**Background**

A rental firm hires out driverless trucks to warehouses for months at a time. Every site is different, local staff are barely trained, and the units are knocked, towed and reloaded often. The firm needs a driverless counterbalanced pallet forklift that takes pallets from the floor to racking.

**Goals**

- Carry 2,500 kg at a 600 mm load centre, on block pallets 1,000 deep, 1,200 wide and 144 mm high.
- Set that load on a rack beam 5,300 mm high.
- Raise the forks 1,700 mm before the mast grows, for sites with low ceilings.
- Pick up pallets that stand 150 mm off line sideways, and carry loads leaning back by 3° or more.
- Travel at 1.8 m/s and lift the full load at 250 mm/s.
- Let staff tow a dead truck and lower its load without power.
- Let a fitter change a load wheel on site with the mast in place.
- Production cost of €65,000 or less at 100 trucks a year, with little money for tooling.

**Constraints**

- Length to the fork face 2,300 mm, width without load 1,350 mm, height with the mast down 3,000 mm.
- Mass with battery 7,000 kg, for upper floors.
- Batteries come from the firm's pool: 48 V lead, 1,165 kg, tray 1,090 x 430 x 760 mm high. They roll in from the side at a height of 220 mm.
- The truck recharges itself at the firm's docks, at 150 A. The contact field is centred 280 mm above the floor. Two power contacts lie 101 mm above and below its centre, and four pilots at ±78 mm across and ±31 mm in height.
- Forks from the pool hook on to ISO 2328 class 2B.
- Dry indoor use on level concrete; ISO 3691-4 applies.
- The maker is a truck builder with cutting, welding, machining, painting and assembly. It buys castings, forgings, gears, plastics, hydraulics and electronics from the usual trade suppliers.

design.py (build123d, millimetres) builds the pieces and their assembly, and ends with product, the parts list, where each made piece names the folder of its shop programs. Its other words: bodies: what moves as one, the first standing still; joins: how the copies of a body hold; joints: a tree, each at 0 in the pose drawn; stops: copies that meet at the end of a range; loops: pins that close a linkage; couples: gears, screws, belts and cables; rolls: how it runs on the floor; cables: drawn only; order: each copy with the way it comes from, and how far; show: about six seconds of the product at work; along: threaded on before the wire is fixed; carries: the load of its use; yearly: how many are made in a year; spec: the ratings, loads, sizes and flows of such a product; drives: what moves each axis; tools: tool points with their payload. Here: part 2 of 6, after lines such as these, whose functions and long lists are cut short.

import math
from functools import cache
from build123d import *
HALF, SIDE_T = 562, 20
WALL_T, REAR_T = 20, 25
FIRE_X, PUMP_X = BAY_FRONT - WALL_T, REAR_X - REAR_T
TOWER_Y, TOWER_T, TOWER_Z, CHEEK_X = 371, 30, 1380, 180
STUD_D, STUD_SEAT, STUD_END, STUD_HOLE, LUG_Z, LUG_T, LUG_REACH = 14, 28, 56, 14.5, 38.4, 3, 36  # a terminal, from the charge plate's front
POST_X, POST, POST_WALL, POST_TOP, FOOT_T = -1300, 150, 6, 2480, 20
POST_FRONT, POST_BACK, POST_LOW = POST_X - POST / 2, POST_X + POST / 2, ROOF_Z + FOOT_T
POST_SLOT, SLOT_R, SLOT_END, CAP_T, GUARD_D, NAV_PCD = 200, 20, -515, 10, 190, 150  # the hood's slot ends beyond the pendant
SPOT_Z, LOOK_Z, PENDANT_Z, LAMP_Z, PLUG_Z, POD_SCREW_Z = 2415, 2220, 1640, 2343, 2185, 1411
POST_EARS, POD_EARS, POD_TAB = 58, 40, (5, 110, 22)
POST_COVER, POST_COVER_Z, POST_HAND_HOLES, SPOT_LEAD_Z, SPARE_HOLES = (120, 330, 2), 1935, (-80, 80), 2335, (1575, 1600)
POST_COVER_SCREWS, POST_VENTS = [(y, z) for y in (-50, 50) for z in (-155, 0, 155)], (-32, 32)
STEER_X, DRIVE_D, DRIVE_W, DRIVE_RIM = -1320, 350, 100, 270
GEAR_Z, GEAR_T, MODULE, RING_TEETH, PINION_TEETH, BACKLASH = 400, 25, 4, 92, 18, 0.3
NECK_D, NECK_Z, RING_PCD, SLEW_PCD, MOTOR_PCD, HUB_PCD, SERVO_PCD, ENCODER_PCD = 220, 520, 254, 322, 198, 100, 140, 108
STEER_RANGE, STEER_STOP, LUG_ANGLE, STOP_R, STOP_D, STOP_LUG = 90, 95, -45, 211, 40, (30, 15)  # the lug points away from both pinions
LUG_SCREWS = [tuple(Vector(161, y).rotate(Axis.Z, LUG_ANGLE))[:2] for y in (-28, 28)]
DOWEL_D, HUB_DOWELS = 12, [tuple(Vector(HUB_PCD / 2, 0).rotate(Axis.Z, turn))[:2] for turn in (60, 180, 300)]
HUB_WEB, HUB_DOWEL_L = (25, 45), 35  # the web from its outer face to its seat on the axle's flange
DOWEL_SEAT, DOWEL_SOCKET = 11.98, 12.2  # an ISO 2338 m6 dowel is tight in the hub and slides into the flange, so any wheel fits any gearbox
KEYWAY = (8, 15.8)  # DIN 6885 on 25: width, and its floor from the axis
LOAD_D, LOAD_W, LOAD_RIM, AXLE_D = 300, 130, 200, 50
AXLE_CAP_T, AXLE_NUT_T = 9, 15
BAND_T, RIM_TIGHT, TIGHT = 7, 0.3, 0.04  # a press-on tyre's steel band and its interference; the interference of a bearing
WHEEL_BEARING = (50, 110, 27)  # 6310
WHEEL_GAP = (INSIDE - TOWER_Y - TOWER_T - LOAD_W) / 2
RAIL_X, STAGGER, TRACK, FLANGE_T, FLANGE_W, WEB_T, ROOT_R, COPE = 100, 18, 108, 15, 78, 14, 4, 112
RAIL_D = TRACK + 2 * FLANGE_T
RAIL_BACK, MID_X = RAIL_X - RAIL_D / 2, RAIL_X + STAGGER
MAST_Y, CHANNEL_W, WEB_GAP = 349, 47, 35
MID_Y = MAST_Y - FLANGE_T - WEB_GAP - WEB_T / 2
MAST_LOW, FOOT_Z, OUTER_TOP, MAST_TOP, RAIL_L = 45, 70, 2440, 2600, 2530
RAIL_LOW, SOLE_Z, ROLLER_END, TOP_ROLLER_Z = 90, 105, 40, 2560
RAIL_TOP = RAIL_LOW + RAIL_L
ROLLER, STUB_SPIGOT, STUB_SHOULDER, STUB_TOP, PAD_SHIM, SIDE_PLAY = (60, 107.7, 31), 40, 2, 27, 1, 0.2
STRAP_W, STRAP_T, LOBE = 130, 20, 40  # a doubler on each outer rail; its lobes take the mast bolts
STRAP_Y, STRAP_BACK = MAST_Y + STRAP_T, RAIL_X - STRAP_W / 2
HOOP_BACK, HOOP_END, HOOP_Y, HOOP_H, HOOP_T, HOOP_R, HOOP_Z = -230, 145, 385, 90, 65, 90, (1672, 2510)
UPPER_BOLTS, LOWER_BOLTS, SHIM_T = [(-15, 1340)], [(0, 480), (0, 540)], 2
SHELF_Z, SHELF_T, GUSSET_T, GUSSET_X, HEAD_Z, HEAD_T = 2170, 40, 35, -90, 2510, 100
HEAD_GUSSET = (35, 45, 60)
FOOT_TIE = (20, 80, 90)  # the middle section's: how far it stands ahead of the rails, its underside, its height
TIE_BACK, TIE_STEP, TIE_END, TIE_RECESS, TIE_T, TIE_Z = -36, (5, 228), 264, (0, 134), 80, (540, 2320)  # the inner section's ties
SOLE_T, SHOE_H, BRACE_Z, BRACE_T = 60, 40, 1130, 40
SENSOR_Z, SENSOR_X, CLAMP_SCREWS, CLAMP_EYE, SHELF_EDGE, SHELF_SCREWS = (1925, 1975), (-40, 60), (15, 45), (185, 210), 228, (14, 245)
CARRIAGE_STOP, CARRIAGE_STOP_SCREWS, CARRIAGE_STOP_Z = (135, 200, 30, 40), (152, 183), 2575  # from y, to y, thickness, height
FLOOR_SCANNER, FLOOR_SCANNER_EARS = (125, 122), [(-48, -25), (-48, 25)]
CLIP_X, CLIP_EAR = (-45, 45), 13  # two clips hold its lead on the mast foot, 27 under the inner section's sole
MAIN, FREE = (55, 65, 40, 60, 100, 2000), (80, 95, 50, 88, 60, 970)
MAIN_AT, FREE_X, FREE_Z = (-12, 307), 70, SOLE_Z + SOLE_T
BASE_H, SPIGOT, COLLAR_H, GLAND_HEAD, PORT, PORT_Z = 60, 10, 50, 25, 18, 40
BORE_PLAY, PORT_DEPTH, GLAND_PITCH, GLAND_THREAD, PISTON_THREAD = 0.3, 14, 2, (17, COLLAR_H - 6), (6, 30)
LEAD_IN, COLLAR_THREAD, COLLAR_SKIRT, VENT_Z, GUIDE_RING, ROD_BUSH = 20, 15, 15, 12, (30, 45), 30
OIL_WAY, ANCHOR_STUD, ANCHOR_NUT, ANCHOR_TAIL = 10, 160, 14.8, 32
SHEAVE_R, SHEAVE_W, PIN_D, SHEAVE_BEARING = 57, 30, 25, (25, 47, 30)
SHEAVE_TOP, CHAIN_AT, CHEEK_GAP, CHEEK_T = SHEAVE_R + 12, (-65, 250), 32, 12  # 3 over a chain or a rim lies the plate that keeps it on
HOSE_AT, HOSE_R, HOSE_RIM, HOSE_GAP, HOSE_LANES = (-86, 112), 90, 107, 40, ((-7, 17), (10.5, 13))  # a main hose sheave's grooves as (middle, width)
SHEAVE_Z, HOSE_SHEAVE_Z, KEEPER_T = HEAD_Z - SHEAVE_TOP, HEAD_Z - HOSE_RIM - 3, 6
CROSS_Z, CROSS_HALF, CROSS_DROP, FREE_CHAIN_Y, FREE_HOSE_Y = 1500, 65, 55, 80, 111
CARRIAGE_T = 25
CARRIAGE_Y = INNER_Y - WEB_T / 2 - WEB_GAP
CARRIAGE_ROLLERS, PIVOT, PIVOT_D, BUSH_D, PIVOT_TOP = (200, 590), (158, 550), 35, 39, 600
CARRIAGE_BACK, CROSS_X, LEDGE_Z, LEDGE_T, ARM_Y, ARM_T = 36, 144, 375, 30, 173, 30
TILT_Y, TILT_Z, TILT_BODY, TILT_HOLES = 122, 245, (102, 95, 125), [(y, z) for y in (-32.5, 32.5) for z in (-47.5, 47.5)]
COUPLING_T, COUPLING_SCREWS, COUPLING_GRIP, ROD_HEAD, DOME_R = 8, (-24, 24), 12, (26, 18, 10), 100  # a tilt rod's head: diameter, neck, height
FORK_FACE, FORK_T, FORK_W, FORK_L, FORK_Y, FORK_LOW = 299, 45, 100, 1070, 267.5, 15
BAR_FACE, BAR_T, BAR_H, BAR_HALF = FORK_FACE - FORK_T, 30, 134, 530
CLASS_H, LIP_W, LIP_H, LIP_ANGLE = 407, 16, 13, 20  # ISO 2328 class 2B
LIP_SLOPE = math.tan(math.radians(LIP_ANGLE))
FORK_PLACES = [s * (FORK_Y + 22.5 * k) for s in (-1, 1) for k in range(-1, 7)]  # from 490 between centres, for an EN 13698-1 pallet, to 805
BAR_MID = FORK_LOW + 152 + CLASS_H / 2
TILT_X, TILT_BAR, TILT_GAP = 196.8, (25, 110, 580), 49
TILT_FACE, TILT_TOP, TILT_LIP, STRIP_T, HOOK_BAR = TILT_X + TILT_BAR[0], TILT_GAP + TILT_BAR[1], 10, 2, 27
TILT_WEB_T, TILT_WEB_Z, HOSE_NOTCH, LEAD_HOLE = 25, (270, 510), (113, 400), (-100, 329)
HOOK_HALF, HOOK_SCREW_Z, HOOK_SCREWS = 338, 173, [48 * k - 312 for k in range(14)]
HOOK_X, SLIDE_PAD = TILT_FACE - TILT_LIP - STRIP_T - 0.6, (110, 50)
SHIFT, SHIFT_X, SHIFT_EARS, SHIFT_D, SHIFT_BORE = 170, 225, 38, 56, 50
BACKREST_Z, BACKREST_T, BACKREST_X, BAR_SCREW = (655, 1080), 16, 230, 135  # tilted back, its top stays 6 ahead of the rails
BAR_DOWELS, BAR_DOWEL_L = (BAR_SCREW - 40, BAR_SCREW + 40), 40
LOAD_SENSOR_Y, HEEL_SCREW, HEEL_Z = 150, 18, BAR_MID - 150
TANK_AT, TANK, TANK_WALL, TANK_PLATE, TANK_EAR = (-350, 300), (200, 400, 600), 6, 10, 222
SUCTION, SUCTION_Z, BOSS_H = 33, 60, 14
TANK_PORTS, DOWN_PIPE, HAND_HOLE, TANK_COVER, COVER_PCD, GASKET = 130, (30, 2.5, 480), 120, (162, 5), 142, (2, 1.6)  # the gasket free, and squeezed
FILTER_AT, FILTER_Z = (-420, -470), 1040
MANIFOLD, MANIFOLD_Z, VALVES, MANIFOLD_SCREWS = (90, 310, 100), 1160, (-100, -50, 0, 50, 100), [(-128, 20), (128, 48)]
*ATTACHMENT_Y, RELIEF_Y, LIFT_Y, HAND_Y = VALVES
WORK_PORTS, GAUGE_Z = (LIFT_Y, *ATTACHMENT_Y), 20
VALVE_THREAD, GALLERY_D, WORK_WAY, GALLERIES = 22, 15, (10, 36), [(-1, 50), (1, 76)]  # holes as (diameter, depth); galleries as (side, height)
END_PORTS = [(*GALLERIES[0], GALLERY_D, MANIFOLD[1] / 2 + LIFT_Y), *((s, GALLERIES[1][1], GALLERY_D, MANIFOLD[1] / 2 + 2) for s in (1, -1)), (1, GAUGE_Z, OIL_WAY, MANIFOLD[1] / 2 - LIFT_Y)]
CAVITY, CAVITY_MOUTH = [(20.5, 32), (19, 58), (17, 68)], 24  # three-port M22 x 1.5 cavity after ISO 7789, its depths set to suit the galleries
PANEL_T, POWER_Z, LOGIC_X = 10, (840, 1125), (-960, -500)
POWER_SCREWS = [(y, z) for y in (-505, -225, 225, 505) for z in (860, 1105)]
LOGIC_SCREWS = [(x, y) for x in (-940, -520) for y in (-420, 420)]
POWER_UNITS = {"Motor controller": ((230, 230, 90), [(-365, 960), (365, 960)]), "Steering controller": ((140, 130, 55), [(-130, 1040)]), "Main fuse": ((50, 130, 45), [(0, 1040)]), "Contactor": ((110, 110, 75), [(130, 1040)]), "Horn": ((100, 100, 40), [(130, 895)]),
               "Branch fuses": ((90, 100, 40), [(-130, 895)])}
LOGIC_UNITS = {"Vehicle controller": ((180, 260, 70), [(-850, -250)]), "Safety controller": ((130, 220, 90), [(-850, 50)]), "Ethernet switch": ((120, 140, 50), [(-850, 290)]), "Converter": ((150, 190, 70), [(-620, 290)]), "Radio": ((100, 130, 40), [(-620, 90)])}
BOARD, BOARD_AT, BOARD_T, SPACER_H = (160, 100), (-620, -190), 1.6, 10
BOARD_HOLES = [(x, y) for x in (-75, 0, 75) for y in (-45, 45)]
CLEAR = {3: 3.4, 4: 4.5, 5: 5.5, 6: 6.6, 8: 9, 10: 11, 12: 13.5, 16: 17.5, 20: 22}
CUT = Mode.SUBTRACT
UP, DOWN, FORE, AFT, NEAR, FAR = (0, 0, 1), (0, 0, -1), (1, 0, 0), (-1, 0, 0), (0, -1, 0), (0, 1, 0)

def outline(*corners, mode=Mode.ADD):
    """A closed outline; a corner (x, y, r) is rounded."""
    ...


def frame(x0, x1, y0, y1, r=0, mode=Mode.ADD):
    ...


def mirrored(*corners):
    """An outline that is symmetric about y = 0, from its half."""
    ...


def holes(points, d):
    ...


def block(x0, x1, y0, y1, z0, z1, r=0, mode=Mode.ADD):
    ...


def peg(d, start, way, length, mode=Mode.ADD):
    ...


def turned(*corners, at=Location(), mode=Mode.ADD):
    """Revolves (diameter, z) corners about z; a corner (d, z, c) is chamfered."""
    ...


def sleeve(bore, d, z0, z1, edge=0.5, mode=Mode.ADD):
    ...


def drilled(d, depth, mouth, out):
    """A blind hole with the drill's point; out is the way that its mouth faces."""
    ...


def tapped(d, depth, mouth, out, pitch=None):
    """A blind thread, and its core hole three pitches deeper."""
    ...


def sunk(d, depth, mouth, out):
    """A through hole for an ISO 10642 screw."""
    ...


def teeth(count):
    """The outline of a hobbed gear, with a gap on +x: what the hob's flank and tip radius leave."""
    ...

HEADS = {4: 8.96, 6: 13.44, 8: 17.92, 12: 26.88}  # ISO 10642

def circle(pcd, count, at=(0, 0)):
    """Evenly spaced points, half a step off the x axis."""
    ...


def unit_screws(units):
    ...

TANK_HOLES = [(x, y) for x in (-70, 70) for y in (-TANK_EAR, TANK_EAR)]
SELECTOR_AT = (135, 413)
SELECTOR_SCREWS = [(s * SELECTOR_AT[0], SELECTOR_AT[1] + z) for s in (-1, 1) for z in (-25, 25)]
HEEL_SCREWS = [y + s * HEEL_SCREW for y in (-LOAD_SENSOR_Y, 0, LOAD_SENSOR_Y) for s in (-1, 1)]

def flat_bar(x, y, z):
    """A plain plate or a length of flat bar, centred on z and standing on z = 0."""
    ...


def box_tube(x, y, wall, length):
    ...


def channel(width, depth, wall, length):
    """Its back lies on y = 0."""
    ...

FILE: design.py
@cache
def make_post():
    half = POST / 2
    with BuildPart() as part:
        add(box_tube(POST, POST, POST_WALL, POST_TOP - POST_LOW))
        for way, z in ((AFT, SPOT_Z), (AFT, LOOK_Z), (FORE, PENDANT_Z)):
            for y, d in ((-POST_EARS, 6), (0, 14), (POST_EARS, 6)):
                peg(d, (way[0] * half, y, z - POST_LOW), -Vector(way), POST_WALL, CUT)
        for y in (-POD_EARS, POD_EARS):
            peg(6, (-half, y, POD_SCREW_Z - POST_LOW), FORE, POST_WALL, CUT)
        for y, z in POST_COVER_SCREWS:
            peg(6, (-half, y, POST_COVER_Z + z - POST_LOW), FORE, POST_WALL, CUT)
        for way in map(Vector, (NEAR, FAR, AFT, FORE)):
            for step in POST_VENTS:
                peg(11, way * half + way.cross(Vector(UP)) * step + Vector(0, 0, POST_TOP - POST_LOW - 15), -way, POST_WALL, CUT)
        for step in POST_HAND_HOLES:  # for drawing the cables in
            peg(40, (-half, 0, POST_COVER_Z + step - POST_LOW), FORE, POST_WALL, CUT)
        peg(14, (-half, 0, SPOT_LEAD_Z - POST_LOW), FORE, POST_WALL, CUT)
        for way in (NEAR, FAR):
            for d, heights in ((22, (LAMP_Z, PLUG_Z)), (6, SPARE_HOLES)):
                for z in heights:
                    peg(d, (0, way[1] * half, z - POST_LOW), -Vector(way), POST_WALL, CUT)
    return part.part


@cache
def make_post_cover():
    with BuildPart() as part:
        with BuildSketch():
            RectangleRounded(*POST_COVER[:2], 4)
            holes(POST_COVER_SCREWS, CLEAR[6])
        extrude(amount=POST_COVER[2])
    return part.part


@cache
def make_post_cap():
    with BuildPart() as part:
        with BuildSketch():
            RectangleRounded(POST, POST, 2 * POST_WALL)
            Circle(GUARD_D / 2)
            holes([(0, 0)], 50)
            holes(circle(NAV_PCD, 4), 6)
        extrude(amount=CAP_T)
    return part.part


@cache
def make_scanner_guard():
    with BuildPart() as part:
        with BuildSketch():
            Circle(GUARD_D / 2)
            Circle(GUARD_D / 2 - POST_WALL, mode=CUT)
        extrude(amount=110)
    return part.part




@cache
def make_load_hub():
    seat, width = WHEEL_BEARING[1] - TIGHT, WHEEL_BEARING[2]
    end, rim = LOAD_W / 2, LOAD_RIM + RIM_TIGHT
    with BuildPart() as part:
        turned((seat, -end, 1), (rim, -end, 2), (rim, end, 2), (seat, end, 1), (seat, end - width), (98, end - width), (98, width - end), (seat, width - end))
    return part.part


def ground_bar(d, length, thread):
    """A length of ground bar along z, tapped at both ends."""
    with BuildPart() as part:
        peg(d, (0, 0, 0), UP, length)
        tapped(thread, 2 * thread + 4, (0, 0, 0), DOWN)
        tapped(thread, 2 * thread + 4, (0, 0, length), UP)
    return part.part


@cache
def make_load_axle():
    """One screw clamps it between cap and nut from outside, so it comes out with the mast in place."""
    length = HALF - TOWER_Y
    with BuildPart() as part:
        peg(AXLE_D - 0.04, (0, 0, 0), UP, length)
        peg(CLEAR[12], (0, 0, 0), UP, length, CUT)
    return part.part


@cache
def make_axle_cap():
    with BuildPart() as part:
        turned((CLEAR[12], 0), (60, 0), (60, AXLE_CAP_T, 3), (CLEAR[12], AXLE_CAP_T))
    return part.part


@cache
def make_axle_nut():
    with BuildPart() as part:
        with BuildSketch():
            Circle(40)
            holes([(0, 0)], 12)
        extrude(amount=AXLE_NUT_T)
    return part.part


@cache
def make_wheel_spacer():  # faced to suit the welded frame
    with BuildPart() as part:
        sleeve(AXLE_D + 0.2, 62, 0, WHEEL_GAP)
    return part.part


@cache
def make_bearing_spacer():
    with BuildPart() as part:
        sleeve(AXLE_D + 0.2, 62, 0, LOAD_W - 2 * WHEEL_BEARING[2])
    return part.part


@cache
def make_drive_hub():
    """Its screws drive it by friction, and three dowels back them when the brake drops in. The dowels are pressed through the web until they meet the anvil."""
    end, rim, (outer, seat) = DRIVE_W / 2, DRIVE_RIM + RIM_TIGHT, HUB_WEB
    with BuildPart() as part:
        turned((132, -end, 2), (rim, -end, 2), (rim, end, 2), (132, end, 1), (132, seat), (60, seat, 1), (60, outer, 1), (132, outer))
        for x, y in circle(HUB_PCD, 6):
            peg(CLEAR[12], (x, y, outer), UP, seat - outer, CUT)
        for x, y in HUB_DOWELS:
            peg(DOWEL_SEAT, (x, y, outer), UP, seat - outer, CUT)
    return part.part


@cache
def make_ring_gear():
    wheel = teeth(RING_TEETH)
    with BuildPart() as part:
        with BuildSketch():
            add(wheel)
            holes([(0, 0)], NECK_D)
            holes(circle(RING_PCD, 8), CLEAR[10])
            holes(LUG_SCREWS, 12)
        extrude(amount=GEAR_T)
    return part.part


@cache
def make_stop_lug():
    """Under the ring gear; it meets a steering stop 5 degrees beyond each end of the range."""
    with BuildPart() as part:
        with BuildSketch():
            with Locations(Rot(0, 0, LUG_ANGLE)):
                outline(*mirrored((146, 46, 5), (178, 46, 8), (182, STOP_LUG[0] / 2, 8), (STOP_R + 1, STOP_LUG[0] / 2, 2)))
            holes(LUG_SCREWS, CLEAR[12])
        extrude(amount=STOP_LUG[1])
    return part.part


def pinion_blank(bore=PIN_D):
    with BuildPart() as part:
        turned((bore, 0), (MODULE * (PINION_TEETH + 2), 0), (MODULE * (PINION_TEETH + 2), GEAR_T), (bore, GEAR_T))
    return part.part


def pinion():
    wheel = teeth(PINION_TEETH)
    with BuildPart() as part:
        with BuildSketch():
            add(wheel)
            holes([(0, 0)], PIN_D)
            frame(0, KEYWAY[1], -KEYWAY[0] / 2, KEYWAY[0] / 2, mode=CUT)
        extrude(amount=GEAR_T)
    return part.part


@cache
def make_steering_pinion():
    return pinion()


@cache
def make_encoder_pinion():
    return pinion()


# Mast


@cache
def make_mast_foot():
    """Cut back in front for the floor scanner's view; the main chains' lower anchors hang over holes."""
    front, edge, (x, y) = RAIL_X + RAIL_D / 2 + 10, MAST_Y + 8, FLOOR_SCANNER
    with BuildPart() as part:
        with BuildSketch():
            outline((-60, -edge, 15), (front, -edge, 15), (front, -MID_Y), (x - 12, y - 45, 8), (x - 38, y - 40, 8), (x - 38, y + 40, 8), (x - 12, y + 45, 8), (front, MID_Y), (front, edge, 15), (-60, edge, 15))
            holes([(CHAIN_AT[0] + SHEAVE_R, s * CHAIN_AT[1]) for s in (-1, 1)], 40)
            holes([(x + u, y + v) for u, v in FLOOR_SCANNER_EARS] + [(u, y + CLIP_EAR) for u in CLIP_X], 6)
        extrude(amount=FOOT_Z - MAST_LOW)
        for y in (-MAIN_AT[1], MAIN_AT[1]):
            sunk(12, FOOT_Z - MAST_LOW, (MAIN_AT[0], y, 0), DOWN)
    return part.part


@cache
def make_outer_rail():
    return channel(RAIL_D, CHANNEL_W, FLANGE_T, OUTER_TOP - FOOT_Z)


@cache
def make_rail_strap():
    """Welded along both edges to the outer rail's web, it more than triples the rail's stiffness sideways."""
    front, back = STRAP_BACK + STRAP_W, []
    for bolts in (UPPER_BOLTS, LOWER_BOLTS):
        x, top, low = bolts[0][0] - LOBE, bolts[-1][1] + LOBE, bolts[0][1] - LOBE
        back += [(STRAP_BACK, top + LOBE, 60), (x, top, 20), (x, low, 20), (STRAP_BACK, low - LOBE, 60)]
    with BuildPart() as part:
        with BuildSketch():
            outline(*back[:-1], (STRAP_BACK, low), (front, low, 10), (front, MAST_TOP), (STRAP_BACK, MAST_TOP))
            holes(UPPER_BOLTS + LOWER_BOLTS, 20)
            holes([(MID_X, TOP_ROLLER_Z)], CLEAR[12])
            holes([(RAIL_X, z) for z in SENSOR_Z], 8)
        extrude(amount=STRAP_T)
    return part.part


@cache
def make_roller_plate():
    """Carries the outer section's top roller, whose stub drops into the slot."""
    with BuildPart() as part:
        with BuildSketch():
            frame(RAIL_BACK, RAIL_BACK + RAIL_D, OUTER_TOP, MAST_TOP)
            with Locations((MID_X, TOP_ROLLER_Z + 50)):
                SlotCenterToCenter(100, STUB_SPIGOT + 0.3, rotation=90, mode=CUT)
        extrude(amount=FLANGE_T)
    return part.part


def hoop():
    """Cut from plate, it laps each strap and butts on the rail's back. A main cylinder's collar passes each scallop."""
    inner, web = HOOP_BACK + HOOP_T, MAST_Y - FLANGE_T + 1
    with BuildPart() as part:
        with BuildSketch():
            outline(*mirrored((HOOP_BACK, HOOP_Y, HOOP_R), (HOOP_END, HOOP_Y)))
            outline(*mirrored((inner, 250, 60), (-75, web, 40), (RAIL_BACK, web), (RAIL_BACK, MAST_Y), (STRAP_BACK, MAST_Y), (STRAP_BACK, STRAP_Y), (HOOP_END, STRAP_Y)), mode=CUT)
            holes([(MAIN_AT[0], s * MAIN_AT[1]) for s in (-1, 1)], MAIN[1] + 12)
        extrude(amount=HOOP_H)
    return part.part


@cache
def make_middle_hoop():
    return hoop()


@cache
def make_top_hoop():
    with BuildPart() as part:
        add(hoop())
        for way in (NEAR, FAR):
            sunk(12, HOOP_Y - STRAP_Y, (MID_X, way[1] * HOOP_Y, TOP_ROLLER_Z - HOOP_Z[1]), way)
    return part.part


@cache
def make_anchor_gusset():
    with BuildPart() as part:
        with BuildSketch():
            outline((GUSSET_X, SHELF_Z), (GUSSET_X, SHELF_Z - 15), (-15, SHELF_Z - 45, 150), (STRAP_BACK, SHELF_Z - 90), (STRAP_BACK, SHELF_Z))
        extrude(amount=GUSSET_T)
    return part.part


@cache
def make_anchor_shelf():
    """Holds the main chain's anchor and the top of the main cylinder."""
    with BuildPart() as part:
        with BuildSketch():
            outline((-150, SHELF_EDGE, 8), (TIE_BACK - 4, SHELF_EDGE, 8), (TIE_BACK - 4, 284), (RAIL_BACK, 284), (RAIL_BACK, MAST_Y), (STRAP_BACK, MAST_Y), (STRAP_BACK, MAST_Y + GUSSET_T), (GUSSET_X, MAST_Y + GUSSET_T), (-150, 280, 20))
            holes([MAIN_AT], MAIN[1] + 1)
            holes([(CHAIN_AT[0] - SHEAVE_R, CHAIN_AT[1])], CLEAR[16])
            holes([(HOSE_AT[0] + s * SHELF_SCREWS[0], SHELF_SCREWS[1]) for s in (-1, 1)], 8)
        extrude(amount=SHELF_T)
    return part.part


# The moving rails are hot-rolled mast section in one piece, which the section's supplier cuts to length, copes and bores; the tracks stay bare.
# At full lift the rollers stand 430 and 450 apart and bear 30 kN: 860 MPa on the track, where S450J2 shakes down up to 1,040.
# The rated load, shifted fully at 6 m, then sways 60 to the side, and the mast's buckling load is 3.3 times the rated one


def i_rail(side, stub_x, *stubs):
    """Along z, with y outward on the far side. A stub (face, z) has its hole in the web, and the flange beside it is coped round its roller."""
    x, flange, web = RAIL_D / 2, FLANGE_W / 2, WEB_T / 2
    with BuildPart() as part:
        with BuildSketch():
            outline(*mirrored((-x, flange, 2), (-TRACK / 2, flange, 1), (-TRACK / 2, web, ROOT_R), (TRACK / 2, web, ROOT_R), (TRACK / 2, flange, 1), (x, flange, 2)))
        extrude(amount=RAIL_L)
        for face, z in stubs:
            peg(COPE, (stub_x, face * web, z), (0, face, 0), FLANGE_W, CUT)
            peg(STUB_SPIGOT, (stub_x, -web, z), FAR, WEB_T, CUT)
        if side < 0:
            mirror(about=Plane.XZ, mode=Mode.REPLACE)
    return part.part


@cache
def make_middle_rail(side):
    return i_rail(side, -STAGGER, (1, ROLLER_END), (-1, RAIL_L - ROLLER_END))


@cache
def make_inner_rail(side):
    return i_rail(side, STAGGER, (1, ROLLER_END))


@cache
def make_roller_stub():
    seat = ROLLER[0]
    with BuildPart() as part:
        turned((12, 1 - WEB_T), (STUB_SPIGOT - 0.1, 1 - WEB_T, 1), (STUB_SPIGOT - 0.1, 0), (seat + 10, 0), (seat + 10, STUB_SHOULDER), (seat + TIGHT, STUB_SHOULDER), (seat + TIGHT, STUB_TOP, 1), (12, STUB_TOP))
    return part.part


@cache
def make_thrust_pad():
    """Stands proud of its roller and takes the side force on the next rail's web, 5 MPa at full side shift; shims behind it set the play."""
    thick = WEB_GAP - SIDE_PLAY - STUB_TOP - PAD_SHIM
    with BuildPart() as part:
        turned((0, 0), (ROLLER[0] + 0.08, 0, 1), (ROLLER[0] + 0.08, thick, 1), (0, thick))
    return part.part


@cache
def make_middle_tie():
    """Welded across the front flanges, under the carriage; the inner section passes behind it on its way in."""
    back, face, edge = MID_X + TRACK / 2, MID_X + RAIL_D / 2, FLANGE_W / 2
    with BuildPart() as part:
        with BuildSketch():
            outline(*mirrored((back, MID_Y - edge), (face, MID_Y - edge), (face, MID_Y + edge - 6), (face + FOOT_TIE[0], MID_Y + edge - 6, 8)))
        extrude(amount=FOOT_TIE[2])
    return part.part


@cache
def make_middle_head():
    """The middle section's top tie: the main rods push it, and the sheaves hang from it."""
    back, edge, root, (x, y) = MID_X - RAIL_D / 2, MID_Y + FLANGE_W / 2, MID_Y - WEB_T / 2, TIE_STEP
    with BuildPart() as part:
        with BuildSketch():
            outline(*mirrored((-155, 245, 50), (-70, edge, 40), (back, edge), (back, root), (RAIL_BACK - 4, root, 3), (RAIL_BACK - 4, TIE_END + 4, 5), (x - 4, TIE_END + 4, 3), (x - 4, y + 4, 5), (TIE_BACK - 4, y + 4, 10)))
            holes([(MAIN_AT[0], s * MAIN_AT[1]) for s in (-1, 1)], CLEAR[12])
        extrude(amount=HEAD_T)
    return part.part


@cache
def make_head_gusset():  # carries the head's neck down the back flange, past the cope
    return flat_bar(*HEAD_GUSSET)


def cheek(drop):
    with BuildPart() as part:
        with BuildSketch():
            outline((-30, drop), (-30, -32, 28), (30, -32, 28), (30, drop))
            holes([(0, 0)], PIN_D)
        extrude(amount=CHEEK_T)
    return part.part


@cache
def make_sheave_cheek():
    return cheek(HEAD_Z - SHEAVE_Z)


@cache
def make_hose_cheek():
    return cheek(HEAD_Z - HOSE_SHEAVE_Z)


def inner_tie(*front):
    """Its ends lie on the back flanges, and pass ahead of the main chains."""
    x, y = TIE_STEP
    outline(*mirrored((TIE_BACK, y, 20), (x, y, 5), (x, TIE_END, 3), (RAIL_BACK, TIE_END), *front))


def recessed_tie():
    """The free lift's chains and sheaves run in its recess."""
    x, y = TIE_RECESS
    with BuildPart() as part:
        with BuildSketch():
            inner_tie((RAIL_BACK, y, 3), (x, y, 10))
        extrude(amount=TIE_T)
    return part.part


@cache
def make_inner_shoe():  # fills the foot of an inner rail's track, behind the roller
    depth = (FLANGE_W - WEB_T) / 2
    with BuildPart() as part:
        with BuildSketch():
            outline((-TRACK / 2, 0, ROOT_R + 1), (TRACK / 2, 0, ROOT_R + 1), (TRACK / 2, depth), (-TRACK / 2, depth))
        extrude(amount=SHOE_H)
    return part.part


@cache
def make_inner_tie():  # at full lift, one backs the middle section's top rollers and one lies between the carriage's
    return recessed_tie()


@cache
def make_inner_sole():
    chain = (CHAIN_AT[0] + SHEAVE_R, CHAIN_AT[1])
    with BuildPart() as part:
        with BuildSketch():
            outline(*mirrored((TIE_BACK, TIE_END, 15), (RAIL_BACK, TIE_END), (RAIL_BACK, 70, 10), (FREE_X + 55, 55, 40)))
            holes([(chain[0], s * chain[1]) for s in (-1, 1)], CLEAR[16])
            holes([(FREE_X, 0)], CLEAR[12])
        extrude(amount=SOLE_T)
        for z in CLAMP_SCREWS:
            tapped(8, 15, (TIE_BACK, 0, z), AFT)
    return part.part


@cache
def make_inner_brace():
    with BuildPart() as part:
        with BuildSketch():
            inner_tie()
            frame(0, FREE_X, -58, 58)
            with Locations((FREE_X, 0)):
                Circle(62)
            holes([(FREE_X, 0)], FREE[1] + 1)
            holes([(FREE_X - SHEAVE_R, s * FREE_CHAIN_Y) for s in (-1, 1)], CLEAR[16])
            holes([(FREE_X - SHEAVE_R, s * FREE_HOSE_Y) for s in (-1, 1)], 28)
            holes([(-5, s * 45) for s in (-1, 1)], 6)
        extrude(amount=BRACE_T)
    return part.part


@cache
def make_inner_head():
    with BuildPart() as part:
        add(recessed_tie())
        for y in CARRIAGE_STOP_SCREWS:
            for s in (-1, 1):
                tapped(12, 24, (RAIL_BACK, s * y, CARRIAGE_STOP_Z - RAIL_TOP + 10 + TIE_T), FORE)
    return part.part


@cache
def make_carriage_stop():
    """Screwed on once the carriage is in; 5 above the free lift's end it meets the step in a carriage plate."""
    start, end, thick, high = CARRIAGE_STOP
    with BuildPart() as part:
        block(start, end, -high / 2, high / 2, 0, thick, 3)
        for y in CARRIAGE_STOP_SCREWS:
            sunk(12, thick, (y, 0, thick), UP)
    return part.part


# A piston sinks to within 2 of its base, so a few strokes drive the air out; the draw-wire encoders and the proportional valve slow each stage before its end


def barrel_length(size):
    return size[4] + size[5] + 2 * SPIGOT


def rod_length(size):
    start, end = (FOOT_Z, HEAD_Z) if size == MAIN else (FREE_Z, CROSS_Z - CROSS_DROP)
    return end - start - BASE_H - SPIGOT - size[4]


def boss_and_riser(size):
    """The piston rests on a boss, so that oil reaches the rest of its face: the boss's diameter, and the x of the oil way beside it."""
    boss = round(size[0] / 3)
    return boss, -(boss + OIL_WAY + 1) / 2


def cylinder_base(size):
    (bore, outside), (boss, riser), top = size[:2], boss_and_riser(size), BASE_H + SPIGOT
    with BuildPart() as part:
        turned((0, 0), (outside, 0, 1), (outside, BASE_H, 2), (bore - BORE_PLAY, BASE_H), (bore - BORE_PLAY, top - 2, 1), (boss, top - 2), (boss, top), (0, top))
        tapped(12, 18, (0, 0, 0), DOWN)
        drilled(OIL_WAY, top - PORT_Z, (riser, 0, top), UP)
        tapped(PORT, PORT_DEPTH, (-outside / 2, 0, PORT_Z), AFT, 1.5)  # DIN 3852 form Z: a tapered fitting seals in the thread
        drilled(OIL_WAY, outside / 2, (-outside / 2, 0, PORT_Z), AFT)
    return part.part


def barrel_seat(size):
    """Honed tube is true only inside, so its end is ground to this diameter, on a mandrel in the bore, for the collar."""
    return size[1] - 1


def cylinder_barrel(size):
    (bore, outside), seat, top = size[:2], barrel_seat(size), barrel_length(size)
    with BuildPart() as part:
        turned((bore, 0), (outside, 0), (outside, top - COLLAR_SKIRT - 1), (seat, top - COLLAR_SKIRT - 1), (seat, top), (bore, top))
    return part.part


def cylinder_collar(size):
    """Welded over the barrel's end, which lies at z = 0. Under its thread a cone (ISO 5597) closes the seal's lip to the bore."""
    bore, outside, _, thread = size[:4]
    head, core, socket = outside + 9, thread - GLAND_PITCH, barrel_seat(size) + 0.1
    cone = 1 + (core - bore) / 2 / math.tan(math.radians(LEAD_IN))
    with BuildPart() as part:
        turned((socket, -COLLAR_SKIRT, 0.5), (head, -COLLAR_SKIRT, 1), (head, COLLAR_H, 1), (thread, COLLAR_H, 1), (thread, COLLAR_THREAD), (core, COLLAR_THREAD), (core, cone), (bore, 1), (bore, 0), (socket, 0))
        peg(5, (-head / 2, 0, VENT_Z), FORE, 12, CUT)  # vents the room round the rod
    return part.part


def bush_seat(size):
    """ISO 3547: the outside of the rod's wrapped bush."""
    return size[2] + (4 if size[2] < 45 else 5)

def cylinder_gland(size):
    bore, outside, rod, thread = size[:4]
    top, head, (start, end), seat = COLLAR_H + GLAND_HEAD, outside + 9, GLAND_THREAD, bush_seat(size)
    with BuildPart() as part:
        turned((seat, -SPIGOT, 0.5), (bore - BORE_PLAY, -SPIGOT, 1), (bore - BORE_PLAY, start), (thread, start, 1.5), (thread, end), (thread - 3, end), (thread - 3, COLLAR_H),
               (head, COLLAR_H), (head, top, 2), (rod + 10, top, 0.5), (rod + 10, top - 7), (rod + 1, top - 7), (rod + 1, ROD_BUSH + 1 - SPIGOT), (seat, ROD_BUSH + 1 - SPIGOT))
        for way in (NEAR, FAR):
            drilled(6, 6, (0, way[1] * head / 2, COLLAR_H + 10), way)  # for a pin spanner
    return part.part


def cylinder_piston(size):
    """Its grooves take the seal and the guide ring, which keeps the iron off the bore."""
    bore, length, (low, high) = size[0] - 2 * BORE_PLAY, size[4], GUIDE_RING
    start, end = (length + z for z in PISTON_THREAD)
    with BuildPart() as part:
        turned((0, 0), (bore, 0, 1.5), (bore, 10), (size[0] - 10, 10), (size[0] - 10, 18), (bore, 18), (bore, low), (size[0] - 3, low), (size[0] - 3, high), (bore, high), (bore, length, 1.5),
               (16, length), (16, start), (20, start), (20, end, 2), (0, end))
    return part.part


def cylinder_rod(size):
    """Bush and wiper go on over a fitting cone, screwed into the hole at its top."""
    with BuildPart() as part:
        peg(size[2], (0, 0, 0), UP, rod_length(size))
        tapped(20, 36, (0, 0, 0), DOWN)
        tapped(12, 28, (0, 0, rod_length(size)), UP)
    return part.part


@cache
def make_main_base():
    return cylinder_base(MAIN)


@cache
def make_main_barrel():
    return cylinder_barrel(MAIN)


@cache
def make_main_collar():
    return cylinder_collar(MAIN)


@cache
def make_main_gland():
    return cylinder_gland(MAIN)


@cache
def make_main_piston():
    return cylinder_piston(MAIN)


@cache
def make_main_rod():
    return cylinder_rod(MAIN)


@cache
def make_free_base():
    return cylinder_base(FREE)


@cache
def make_free_barrel():
    return cylinder_barrel(FREE)


@cache
def make_free_collar():
    return cylinder_collar(FREE)


@cache
def make_free_gland():
    return cylinder_gland(FREE)


@cache
def make_free_piston():
    return cylinder_piston(FREE)


@cache
def make_free_rod():
    return cylinder_rod(FREE)


@cache
def make_crosshead():
    with BuildPart() as part:
        block(-30, 30, -CROSS_HALF, CROSS_HALF, -CROSS_DROP, SHEAVE_TOP)
        peg(PIN_D + 0.05, (0, -CROSS_HALF, 0), FAR, 2 * CROSS_HALF, CUT)
        peg(CLEAR[12], (0, 0, SHEAVE_TOP), DOWN, CROSS_DROP + SHEAVE_TOP, CUT)
    return part.part


@cache
def make_chain_keeper():  # over the crosshead's four sheaves
    with BuildPart() as part:
        with BuildSketch():
            RectangleRounded(60, 2 * FREE_HOSE_Y + CHEEK_GAP, 8)
            holes([(0, 0)], CLEAR[12])
        extrude(amount=KEEPER_T)
    return part.part


@cache
def make_crosshead_axle():
    half = FREE_HOSE_Y + CHEEK_GAP / 2
    with BuildPart() as part:
        add(ground_bar(PIN_D + 0.02, 2 * half, 10))
        peg(CLEAR[12], (-PIN_D, 0, half), FORE, 2 * PIN_D, CUT)
    return part.part


def sheave(bore, play, flange, groove):
    end, root = SHEAVE_W / 2 - play, 2 * SHEAVE_R - 18
    rim = root + 2 * flange
    with BuildPart() as part:
        turned((bore, -end, 0.5), (rim, -end, 0.5), (rim, -groove / 2), (root, -groove / 2), (root, groove / 2), (rim, groove / 2), (rim, end, 0.5), (bore, end, 0.5))
    return part.part


@cache
def make_chain_sheave():
    """For BL634 leaf chain: the flanges guide its plates, 23 wide, and stay under its pins."""
    return sheave(SHEAVE_BEARING[1] - TIGHT, 0.5, 4, 24)


@cache
def make_hose_sheave():
    """On the crosshead, for the cable or the DN6 thermoplastic twin hose, whose least bend radius is 30."""
    return sheave(PIN_D + 0.2, 0, 18, 25)


@cache
def make_main_hose_sheave():
    """A groove for each hose or cable; its root is the least bend radius of EN 857 2SC hose, DN10."""
    end, rim, root = HOSE_GAP / 2 - 1, 2 * HOSE_RIM, 2 * HOSE_R
    grooves = [(d, middle + s * width / 2) for middle, width in HOSE_LANES for d, s in ((rim, -1), (root, -1), (root, 1), (rim, 1))]
    with BuildPart() as part:
        turned((PIN_D + 0.2, -end, 0.5), (rim, -end, 0.5), *grooves, (rim, end, 0.5), (PIN_D + 0.2, end, 0.5))
    return part.part


def sheave_pin(gap):
    end = gap / 2 + CHEEK_T
    with BuildPart() as part:
        turned((0, -end - 4), (32, -end - 4, 1), (32, -end), (PIN_D - 0.03, -end), (PIN_D - 0.03, end - 0.3, 1), (0, end - 0.3))
        tapped(10, 22, (0, 0, end - 0.3), UP)
    return part.part


@cache
def make_sheave_pin():
    return sheave_pin(CHEEK_GAP)


@cache
def make_hose_pin():
    return sheave_pin(HOSE_GAP)


# Carriage


@cache
def make_carriage_plate():
    with BuildPart() as part:
        with BuildSketch():
            outline((CARRIAGE_BACK, 135, 15), (166, 135, 15), (166, 180, 10), (186, 200, 10), (186, 480, 40), (194, 505, 40), (194, PIVOT_TOP, 15), (145, PIVOT_TOP, 5), (135, 650, 20), (66, 650, 15), (66, 610, 4), (CARRIAGE_BACK, 610, 5))
            holes([(RAIL_X, z) for z in CARRIAGE_ROLLERS], STUB_SPIGOT)
            holes([PIVOT], PIVOT_D)
        extrude(amount=CARRIAGE_T)
        tapped(10, PIVOT_TOP - PIVOT[1] - PIVOT_D / 2 + 3, (PIVOT[0], PIVOT_TOP, CARRIAGE_T / 2), FAR)
    return part.part


@cache
def make_carriage_web():
    half = CARRIAGE_Y - CARRIAGE_T
    with BuildPart() as part:
        with BuildSketch():
            frame(-half, half, LEDGE_Z - LEDGE_T, 490)
            holes(SELECTOR_SCREWS, 6)
        extrude(amount=WALL_T)
    return part.part


@cache
def make_carriage_ledge():  # one on each side of the free-lift cylinder, for a chain's anchor
    inner, outer = 66, CARRIAGE_Y - CARRIAGE_T
    with BuildPart() as part:
        with BuildSketch():
            outline((CARRIAGE_BACK, inner, 10), (105, inner, 10), (CROSS_X, 20), (CROSS_X, outer), (CARRIAGE_BACK, outer))
            holes([(FREE_X + SHEAVE_R - 2, FREE_CHAIN_Y)], CLEAR[16])
            holes([(105, SELECTOR_AT[0])], 24)
        extrude(amount=LEDGE_T)
    return part.part


@cache
def make_thrust_plate():  # backs a tilt cylinder
    half = CARRIAGE_Y - CARRIAGE_T - TILT_Y
    with BuildPart() as part:
        with BuildSketch():
            frame(-half, half, -70, LEDGE_Z - LEDGE_T - TILT_Z)
            holes(TILT_HOLES, 16)
        extrude(amount=CARRIAGE_T)
    return part.part


@cache
def make_pivot_shaft():
    with BuildPart() as part:
        peg(PIVOT_D - 0.03, (0, 0, 0), UP, 2 * CARRIAGE_Y)
    return part.part


@cache
def make_tilt_arm():
    """Its pivot lies level with the upper hook; below the neck, arms and web bend as one plate."""
    low, top, back = TILT_WEB_Z[0], BAR_MID + TILT_TOP - LIP_H, TILT_X - TILT_WEB_T
    with BuildPart() as part:
        with BuildSketch():
            outline((back, low, 5), (TILT_X, low), (TILT_X, top), (189, top, 7), (189, 588, 30), (118, 588, 34), (118, 525, 20), (back - 3, 494, 4), (back - 3, 345), (back, 320))
            holes([PIVOT], BUSH_D)
        extrude(amount=ARM_T)
        for s in (-1, 1):
            tapped(12, 18, (TILT_X, BAR_MID + s * SHIFT_EARS, ARM_T / 2), FORE)
    return part.part


@cache
def make_tilt_web():
    """Joins both arms and both bars, so that a shifted load can't rack the frame; pipes and leads come down in its notches."""
    (low, top), (y, z), half = TILT_WEB_Z, HOSE_NOTCH, ARM_Y - ARM_T
    side = [(half, low), (half, z), (y, z, 14), (y, top, 8)]
    with BuildPart() as part:
        with BuildSketch():
            outline(*side, *((-c[0], *c[1:]) for c in reversed(side)))
            holes([LEAD_HOLE], 12)
        extrude(amount=TILT_WEB_T)
    return part.part


# The bars are drawn as the upper ones, along y, with their heights from the middle of the carriage


@cache
def make_tilt_bar():
    half = TILT_BAR[2] / 2
    with BuildPart() as part:
        block(TILT_X, TILT_FACE, -half, half, TILT_GAP, TILT_TOP)
        block(TILT_X, TILT_FACE - TILT_LIP, -half, half, TILT_TOP - LIP_H, TILT_TOP, mode=CUT)
        for y in (-TILT_Y, TILT_Y):
            for step in COUPLING_SCREWS:
                peg(10, (TILT_X, y + step, BAR_MID - TILT_Z), FORE, TILT_BAR[0], CUT)
    return part.part


@cache
def make_hook_bar():
    """Fourteen 10.9 screws, tightened to 45 kN each, keep it shut on its bar; the face that slides is ground and stays bare."""
    back, seat, half = BAR_FACE - BAR_T, TILT_TOP + STRIP_T + 0.1, HOOK_HALF
    with BuildPart() as part:
        block(back - HOOK_BAR, back, -half, half, seat - LIP_H, CLASS_H / 2 - LIP_H)
        block(HOOK_X, back, -half, half, seat - LIP_H, seat, mode=CUT)
        for y in HOOK_SCREWS:
            sunk(12, HOOK_BAR, (back - HOOK_BAR, y, HOOK_SCREW_Z), AFT)
    return part.part


def fork_bar():
    """With the ISO 2328 class 2 lip, and ground on both faces. Dowels in its ends pass the forks' twist to the backrest's sides, so it doesn't pry on its slides."""
    back, top, lip = BAR_FACE - BAR_T, CLASS_H / 2, BAR_FACE - LIP_W
    with BuildPart() as part:
        with BuildSketch(Plane.XZ):
            outline((back, top - BAR_H), (BAR_FACE, top - BAR_H), (BAR_FACE, top), (lip, top), (lip - LIP_H * LIP_SLOPE, top - LIP_H, 1.5), (back, top - LIP_H))
        extrude(amount=BAR_HALF, both=True)
        for way in (NEAR, FAR):
            tapped(16, 30, (back + BAR_T / 2, way[1] * BAR_HALF, BAR_SCREW), way)
            for z in BAR_DOWELS:
                drilled(DOWEL_D, 28, (back + BAR_T / 2, way[1] * BAR_HALF, z), way)
        for y in HOOK_SCREWS:
            tapped(12, 16, (back, y, HOOK_SCREW_Z), AFT)
    return part.part


@cache
def make_upper_bar():
    with BuildPart() as part:
        add(fork_bar())
        for y in FORK_PLACES:
            tapped(8, 16, (BAR_FACE - LIP_W / 2, y, CLASS_H / 2), UP)
    return part.part


@cache
def make_lower_bar():
    with BuildPart() as part:
        add(fork_bar())
        for y in HEEL_SCREWS:
            tapped(6, 14, (BAR_FACE, y, BAR_MID - HEEL_Z), FORE)
    return part.part


@cache
def make_backrest_side():
    low, (step, top) = BAR_MID - CLASS_H / 2, BACKREST_Z
    with BuildPart() as part:
        with BuildSketch():
            outline((205, low + 10, 8), (275, low + 10, 8), (275, step - 15, 10), (FORK_FACE, step), (FORK_FACE, top), (BACKREST_X, top, 8), (BACKREST_X, step - 15, 10), (205, step - 65, 10))
            frame(BACKREST_X + 14, FORK_FACE - 14, step + 20, step + 165, 6, CUT)
            holes([(BAR_FACE - BAR_T / 2, BAR_MID + s * BAR_SCREW) for s in (-1, 1)], CLEAR[16])
            holes([(BAR_FACE - BAR_T / 2, BAR_MID + s * z) for s in (-1, 1) for z in BAR_DOWELS], DOWEL_D)
            holes([(SHIFT_X, BAR_MID)], CLEAR[12])
        extrude(amount=BACKREST_T)
    return part.part


@cache
def make_backrest():
    return flat_bar(2 * BAR_HALF, BACKREST_Z[1] - BACKREST_Z[0], 6)


@cache
def make_fork():
    """A forged fork arm, drawn in side view, with ISO 2328 class 2B hooks."""
    top, low, tip = BAR_MID + CLASS_H / 2, BAR_MID - CLASS_H / 2, FORK_FACE + FORK_L
    back, lip, blade, tooth = BAR_FACE - BAR_T - 4, BAR_FACE - LIP_W - 0.5, FORK_LOW + FORK_T, LIP_H - 1
    with BuildPart() as part:
        with BuildSketch():
            outline((BAR_FACE, FORK_LOW, 30), (FORK_FACE + 450, FORK_LOW), (tip, blade - 12), (tip, blade), (FORK_FACE, blade, 24), (FORK_FACE, 300, 20), (FORK_FACE - 10, 325, 20),
                    (FORK_FACE - 10, top + 36, 8), (back, top + 36, 8), (back, top - tooth), (lip - tooth * LIP_SLOPE, top - tooth), (lip, top), (BAR_FACE, top),
                    (BAR_FACE, low - 1), (lip, low - 1), (lip - tooth * LIP_SLOPE, low - 1 + tooth), (back, low - 1 + tooth), (back, low - 30, 8), (BAR_FACE, low - 30, 8))
        extrude(amount=FORK_W / 2, both=True)
        with BuildSketch(Plane.XZ.offset(-blade - 5)):
            frame(tip - 130, tip + 10, -FORK_W, FORK_W)
            outline(*mirrored((FORK_FACE, FORK_W / 2), (tip - 130, FORK_W / 2), (tip, 28, 24)), mode=CUT)
        extrude(amount=FORK_T + 10, mode=CUT)
        peg(CLEAR[8], (BAR_FACE - LIP_W / 2, top, 0), FAR, 36, CUT)
    return part.part


# Hydraulic unit and panels


@cache
def make_tank_shell():
    with BuildPart() as part:
        add(box_tube(*TANK[:2], TANK_WALL, TANK[2]))
        peg(30, (0, -TANK[1] / 2, SUCTION_Z), FAR, TANK_WALL, CUT)
    return part.part


@cache
def make_tank_boss():
    with BuildPart() as part:
        turned((SUCTION, 0), (60, 0, 1), (60, BOSS_H, 1), (SUCTION, BOSS_H, 1))
    return part.part


@cache
def make_tank_base():
    with BuildPart() as part:
        with BuildSketch():
            RectangleRounded(TANK[0] + 16, 2 * TANK_EAR + 30, 12)
            holes(TANK_HOLES, CLEAR[10])
            holes([(0, 0)], PORT)
        extrude(amount=TANK_PLATE)
    return part.part


@cache
def make_tank_lid():
    with BuildPart() as part:
        with BuildSketch():
            RectangleRounded(TANK[0] + 12, TANK[1] + 12, 15)
            holes([(0, TANK_PORTS)], PORT)
            holes([(0, -TANK_PORTS)], 27)
            holes([(0, 0)], HAND_HOLE)
            holes(circle(COVER_PCD, 6), 6)
        extrude(amount=TANK_PLATE)
    return part.part


def hand_hole_ring(bore, thickness):
    with BuildPart() as part:
        with BuildSketch():
            Circle(TANK_COVER[0] / 2)
            holes(circle(COVER_PCD, 6), CLEAR[6])
            if bore:
                holes([(0, 0)], bore)
        extrude(amount=thickness)
    return part.part


@cache
def make_tank_cover():
    """Over the hand hole, through which the welded tank is cleaned."""
    return hand_hole_ring(0, TANK_COVER[1])


@cache
def make_tank_gasket():
    return hand_hole_ring(HAND_HOLE, GASKET[0])


@cache
def make_return_pipe():
    """Ends under the lowest oil level, at the far end from the suction port."""
    d, wall, length = DOWN_PIPE
    with BuildPart() as part:
        with BuildSketch():
            Circle(d / 2)
            Circle(d / 2 - wall, mode=CUT)
        extrude(amount=length)
    return part.part


@cache
def make_filter_shelf():
    with BuildPart() as part:
        with BuildSketch():
            frame(-50, PUMP_X - FILTER_AT[0], -50, 50)
            holes([(0, -25), (0, 25)], CLEAR[8])
        extrude(amount=10)
    return part.part


def cavity_cones():
    """Where each lead-in begins, as (diameter, depth); the first one seats the valve's O-ring."""
    return [(CAVITY_MOUTH, 0), *CAVITY[:-1]]


@cache
def make_manifold():
    """Two attachment valves, relief and lift valve cross a pressure and, above it, a tank gallery; oil passes round their waists, and the work ports lie under their noses.
    A cross way joins the lift port to the transducer and to the nose of the hand valve, which lets the load down to the tank without power.
    Each gallery opens into a wider step than the seal that has to pass it, and a 30 degree cone leads into each step."""
    deep, wide, high = MANIFOLD
    with BuildPart() as part:
        block(-deep / 2, deep / 2, -wide / 2, wide / 2, 0, high)
        for y in VALVES:
            peg(VALVE_THREAD, (0, y, high), DOWN, PORT_DEPTH, CUT)
            for step in CAVITY:
                drilled(*step, (0, y, high), UP)
            for d, depth in cavity_cones():
                turned((0, -depth), (d, -depth), (d - 4, -depth - 2 * math.sqrt(3)), (0, -depth - 2 * math.sqrt(3)), at=Pos(0, y, high), mode=CUT)
        for y in WORK_PORTS:
            tapped(PORT, PORT_DEPTH, (0, y, 0), DOWN, 1.5)
            drilled(*WORK_WAY, (0, y, 0), DOWN)
        drilled(OIL_WAY - 2, high - GAUGE_Z, (0, HAND_Y, high), UP)
        for side, z, d, depth in END_PORTS:
            tapped(PORT, PORT_DEPTH, (0, side * wide / 2, z), (0, side, 0), 1.5)
            drilled(d, depth, (0, side * wide / 2, z), (0, side, 0))
        for y, z in MANIFOLD_SCREWS:
            peg(CLEAR[10], (-deep / 2, y, z), FORE, deep, CUT)
    return part.part


@cache
def make_power_panel():
    with BuildPart() as part:
        with BuildSketch():
            frame(-520, 520, *POWER_Z, 8)
            holes(POWER_SCREWS, CLEAR[8])
            holes(unit_screws(POWER_UNITS), 6)
        extrude(amount=PANEL_T)
    return part.part


@cache
def make_logic_panel():
    with BuildPart() as part:
        with BuildSketch():
            frame(*LOGIC_X, -440, 440, 8)
            holes(LOGIC_SCREWS, CLEAR[8])
            holes(unit_screws(LOGIC_UNITS), 6)
            holes([(BOARD_AT[0] + x, BOARD_AT[1] + y) for x, y in BOARD_HOLES], 3)
        extrude(amount=PANEL_T)
    return part.part


@cache
def make_driver_board():
    with BuildPart() as part:
        with BuildSketch():
            Rectangle(*BOARD)
            holes(BOARD_HOLES, 3.2)
        extrude(amount=BOARD_T)
    return part.part


# Standard parts


def hexagon(across_flats, z0, z1, mode=Mode.ADD):
    with BuildSketch(Plane.XY.offset(z0)) as plan:
        RegularPolygon(across_flats / 2, 6, major_radius=False)
    extrude(plan.sketch, z1 - z0, mode=mode)


@cache
def make_cap_screw(d, length):  # ISO 4762
    head = {3: 5.5, 4: 7, 6: 10, 8: 13, 10: 16, 12: 18, 16: 24, 20: 30}[d]
    with BuildPart() as part:
        turned((0, -length), (d, -length, d / 10), (d, 0), (head, 0), (head, d, d / 10), (0, d))
        hexagon(0.8 * d, 0.45 * d, d, CUT)
    return part.part


@cache
def make_sunk_screw(d, length):  # ISO 10642
    with BuildPart() as part:
        turned((0, -length), (d, -length, d / 10), (d, (d - HEADS[d]) / 2), (HEADS[d], 0), (0, 0))
        hexagon(0.62 * d, -0.4 * d, 0, CUT)
    return part.part


@cache
def make_button_screw(d, length):  # ISO 7380
    head = {5: 9.5, 6: 10.5}[d]
    with BuildPart() as part:
        turned((0, -length), (d, -length, d / 10), (d, 0), (head, 0), (head, 0.08 * d), (0.9 * head, 0.22 * d), (0.75 * d, 0.55 * d), (0, 0.55 * d))
        hexagon(0.6 * d, 0.2 * d, d, CUT)
    return part.part


@cache
def make_tapping_screw(length):
    with BuildPart() as part:
        turned((0, -length), (0.8, -length), (4.2, 3.4 - length), (4.2, 0), (8, 0), (8, 2), (5.2, 3.5), (0, 3.5))
    return part.part


@cache
def make_hex_bolt(length):  # ISO 4017 M20
    with BuildPart() as part:
        turned((0, -length), (20, -length, 1), (20, 0), (0, 0))
        hexagon(30, 0, 12.5)
    return part.part


@cache
def make_nut(d):  # ISO 4032
    flats, high = {10: (16, 8.4), 16: (24, 14.8), 20: (30, 18)}[d]
    with BuildPart() as part:
        hexagon(flats, 0, high)
        peg(d, (0, 0, 0), UP, high, CUT)
    return part.part


@cache
def make_dowel(d, length):  # ISO 2338
    with BuildPart() as part:
        turned((0, 0), (d, 0, d / 10), (d, length, d / 10), (0, length))
    return part.part


@cache
def make_pull_dowel():  # ISO 8735, m6: a drive fit in a reamed hole
    with BuildPart() as part:
        add(make_dowel(DOWEL_D + 0.02, BAR_DOWEL_L))
        peg(6, (0, 0, BAR_DOWEL_L), DOWN, 12, CUT)
    return part.part


@cache
def make_stud(d, z0, z1):
    with BuildPart() as part:
        turned((0, z0), (d, z0), (d, z1), (0, z1))
    return part.part


@cache
def make_ring(bore, d, z0, z1):
    """A washer, a tyre's band or one ring of a bearing."""
    with BuildPart() as part:
        sleeve(bore, d, z0, z1, 0.3)
    return part.part


@cache
def make_piston_seal(bore):
    """A U-cup, with its lips toward the oil."""
    with BuildPart() as part:
        turned((bore - 10, 10.1), (bore - 7, 10.1), (bore - 5, 15), (bore - 2, 10.1), (bore + 1.4, 10.1), (bore - 0.2, 17.9), (bore - 10, 17.9))
    return part.part


@cache
def make_wiper(rod):
    with BuildPart() as part:
        turned((rod + 1, -7), (rod + 10, -7), (rod + 10, 0), (rod + 2, 2), (rod - 1.6, 2), (rod - 1.6, -4))
    return part.part


@cache
def make_guide_ring(bore):
    return make_ring(bore - 3, bore - 0.04, GUIDE_RING[0] + 0.1, GUIDE_RING[1] - 0.1)


@cache
def make_rod_bush(size):
    return make_ring(size[2] + 0.08, bush_seat(size) + TIGHT, 1 - SPIGOT, ROD_BUSH + 1 - SPIGOT)


@cache
def make_cable_lug(barrel):
    """Its barrel points along x."""
    with BuildPart() as part:
        block(-10, 18, -10, 10, 0, LUG_T, 8)
        peg(barrel, (15, 0, barrel / 2), FORE, LUG_REACH - 15)
        peg(10.5, (0, 0, 0), UP, LUG_T, CUT)
    return part.part


@cache
def make_drain_plug():
    with BuildPart() as part:
        peg(PORT, (0, 0, 0), DOWN, TANK_PLATE)
        hexagon(24, 0, 8)
    return part.part


@cache
def make_gallery_plug():  # DIN 906
    with BuildPart() as part:
        turned((0, -10), (PORT, -10, 1), (PORT, 0), (0, 0))
        hexagon(8, -5, 0, CUT)
    return part.part


@cache
def make_grommet():
    with BuildPart() as part:
        turned((58, -4, 1), (76, -4, 1), (76, 0), (70, 0), (70, REAR_T), (76, REAR_T), (76, REAR_T + 4, 1), (58, REAR_T + 4, 1))
    return part.part


@cache
def make_panel_nut(d):
    with BuildPart() as part:
        hexagon(d + 4, -3, 0)
        peg(d, (0, 0, 0), DOWN, 3, CUT)
    return part.part


def make_race(bearing, outer):
    bore, d, width = bearing
    split_d = bore + 0.3 * (d - bore)
    return make_ring(split_d + 0.06, d, -width / 2 + 0.1, width / 2 - 0.1) if outer and bearing == SHEAVE_BEARING else make_ring(*((split_d + 0.06, d) if outer else (bore, split_d)), -width / 2, width / 2)


def make_tyre_band(rim, width):
    """Its free bore is the rim's round size; it is drawn as the hub stretches it"""
    return make_ring(rim + RIM_TIGHT - 2 * TIGHT, rim + 2 * BAND_T, -width / 2, width / 2)


@cache
def make_mast_roller():
    """The outer ring, which runs in the track."""
    bore, d, width = ROLLER
    race = bore + 0.3 * (d - bore) + 0.06
    with BuildPart() as part:
        turned((race, -width / 2, 0.3), (d, -width / 2, 1), (d, width / 2, 2), (race, width / 2, 0.3))
    return part.part


@cache
def make_pivot_bush():
    with BuildPart() as part:
        turned((PIVOT_D + 0.02, -24), (BUSH_D + TIGHT, -24, 1), (BUSH_D + TIGHT, 0), (47, 0), (47, 2), (PIVOT_D + 0.02, 2, 1))
    return part.part


@cache
def make_tilt_coupling():
    """Its T-slot runs along x, between its two screws."""
    wide, narrow, lip, half = ROD_HEAD[0] / 2 + 0.5, ROD_HEAD[1] / 2 + 0.2, COUPLING_T + ROD_HEAD[2] + 0.4, COUPLING_SCREWS[1] + 12
    with BuildPart() as part:
        block(-19, 19, -half, half, 0, lip + 5)
        block(-19, 19, -wide, wide, COUPLING_T, lip, mode=CUT)
        block(-19, 19, -narrow, narrow, lip, lip + 5, mode=CUT)
        for y in COUPLING_SCREWS:
            peg(CLEAR[10], (0, y, 0), UP, COUPLING_GRIP, CUT)
            peg(18, (0, y, COUPLING_GRIP), UP, lip, CUT)
    return part.part


@cache
def make_slide_plate(length, width):
    return flat_bar(length, width, STRIP_T)


@cache
def make_hose_clamp():
    """x points away from the face that it is screwed to; the hoses run along z."""
    with BuildPart() as part:
        block(0, 28, -20, 20, 5, 55)
        block(20, 28, -20, 20, 55, CLAMP_EYE[0])
        block(20, 72, -29, 29, *CLAMP_EYE, 3)
        block(32, 67, -24, 24, *CLAMP_EYE, 5, CUT)
        for z in CLAMP_SCREWS:
            peg(CLEAR[8], (0, 0, z), FORE, 28, CUT)
    return part.part


@cache
def make_shelf_clamp():
    """Holds the fixed run of the hoses under a main hose sheave; its screws lie on the x axis."""
    ear, reach = SHELF_SCREWS[0], SHELF_SCREWS[1] - HOSE_AT[1] - HOSE_R
    with BuildPart() as part:
        block(-ear - 8, ear + 8, -reach - 6, 9, 0, 12, 5)
        block(-17, 17, -reach - 1, 17 - reach, 0, 12, 4, CUT)
        for x in (-ear, ear):
            peg(CLEAR[8], (x, 0, 0), UP, 12, CUT)
    return part.part


@cache
def make_lead_clip():
    """The lead runs along x."""
    with BuildPart() as part:
        block(-7, 7, -5, CLIP_EAR + 7, 0, 1.5, 2)
        block(-7, 7, -5, 5, 0, 8, 2)
        block(-7, 7, -3, 3, 0, 6.2, mode=CUT)
        peg(CLEAR[6], (0, CLIP_EAR, 0), UP, 1.5, CUT)
    return part.part


@cache
def make_tyre(rim, d, width):
    with BuildPart() as part:
        turned((rim + 2 * BAND_T, -width / 2), (d, 3 - width / 2, 4), (d, width / 2 - 3, 4), (rim + 2 * BAND_T, width / 2))
    return part.part


@cache
def make_chain_anchor(stud):
    with BuildPart() as part:
        block(-11, 11, -13, 13, 0, 45, 3)
        peg(16, (0, 0, 0), DOWN, stud)
        peg(8, (0, -15, 33), FAR, 30)
    return part.part


@cache
def make_elbow(thread):
    """A hose fitting; its nipple points along x."""
    with BuildPart() as part:
        peg(thread, (0, 0, 0), DOWN, 12)
        hexagon(thread + 6, 0, 8)
        peg(thread + 2, (0, 0, 8), UP, thread + 8)
        peg(thread - 2, (0, 0, 12 + thread / 2), FORE, 28)
        peg(thread - 8, (0, 0, -12), UP, 26 + thread / 2, CUT)
        peg(thread - 9, (0, 0, 12 + thread / 2), FORE, 28, CUT)
    return part.part


@cache
def make_vent_elbow():
    """Its filter points along x."""
    with BuildPart() as part:
        peg(5, (0, 0, 0), DOWN, 5)
        hexagon(9, 0, 4)
        peg(11, (0, 0, 4), UP, 22)
        peg(10, (0, 0, 20), FORE, 36)
        peg(2.5, (0, 0, -5), UP, 25, CUT)
        peg(3, (0, 0, 20), FORE, 36, CUT)
    return part.part


@cache
def make_suction_elbow():
    with BuildPart() as part:
        add(make_elbow(SUCTION))
        sleeve(SUCTION - 8, SUCTION - 4, -160, -11)
    return part.part


@cache
def make_cartridge_valve(coils):
    """Sealed at its head and on two stepped lands, with a waist at each gallery; without a coil it has a setting screw."""
    (_, tank), (middle, pressure), (nose, floor), top = *CAVITY, 10 + 52 * coils
    with BuildPart() as part:
        turned((0, 2 - floor), (nose - 0.1, 2 - floor, 1), (nose - 0.1, -pressure), (12, -pressure), (12, -tank - 10), (middle - 0.1, -tank - 10, 1), (middle - 0.1, -tank), (13, -tank), (13, -12),
               (VALVE_THREAD, -12), (VALVE_THREAD, 0), (0, 0))
        hexagon(27, 0, 10)
        for z in range(10, top, 52):
            turned((0, z), (42, z, 2), (42, z + 52, 2), (0, z + 52))
        turned((0, top), (20, top), (20, top + (10 if coils else 40), 1), (0, top + (10 if coils else 40)))
    return part.part


@cache
def make_hand_valve():
    with BuildPart() as part:
        add(make_cartridge_valve(0))
        turned((0, 45), (38, 45, 2), (38, 60, 3), (0, 60))
    return part.part


@cache
def make_transducer():
    with BuildPart() as part:
        turned((0, -12), (PORT, -12, 1), (PORT, 0), (21, 0), (21, 58, 2), (12, 58), (12, 70), (0, 70))
        hexagon(22, 0, 10)
    return part.part


@cache
def make_breather():
    with BuildPart() as part:
        turned((0, -10), (27, -10), (27, 0), (40, 0), (40, 15), (65, 15), (65, 50, 6), (0, 50))
    return part.part
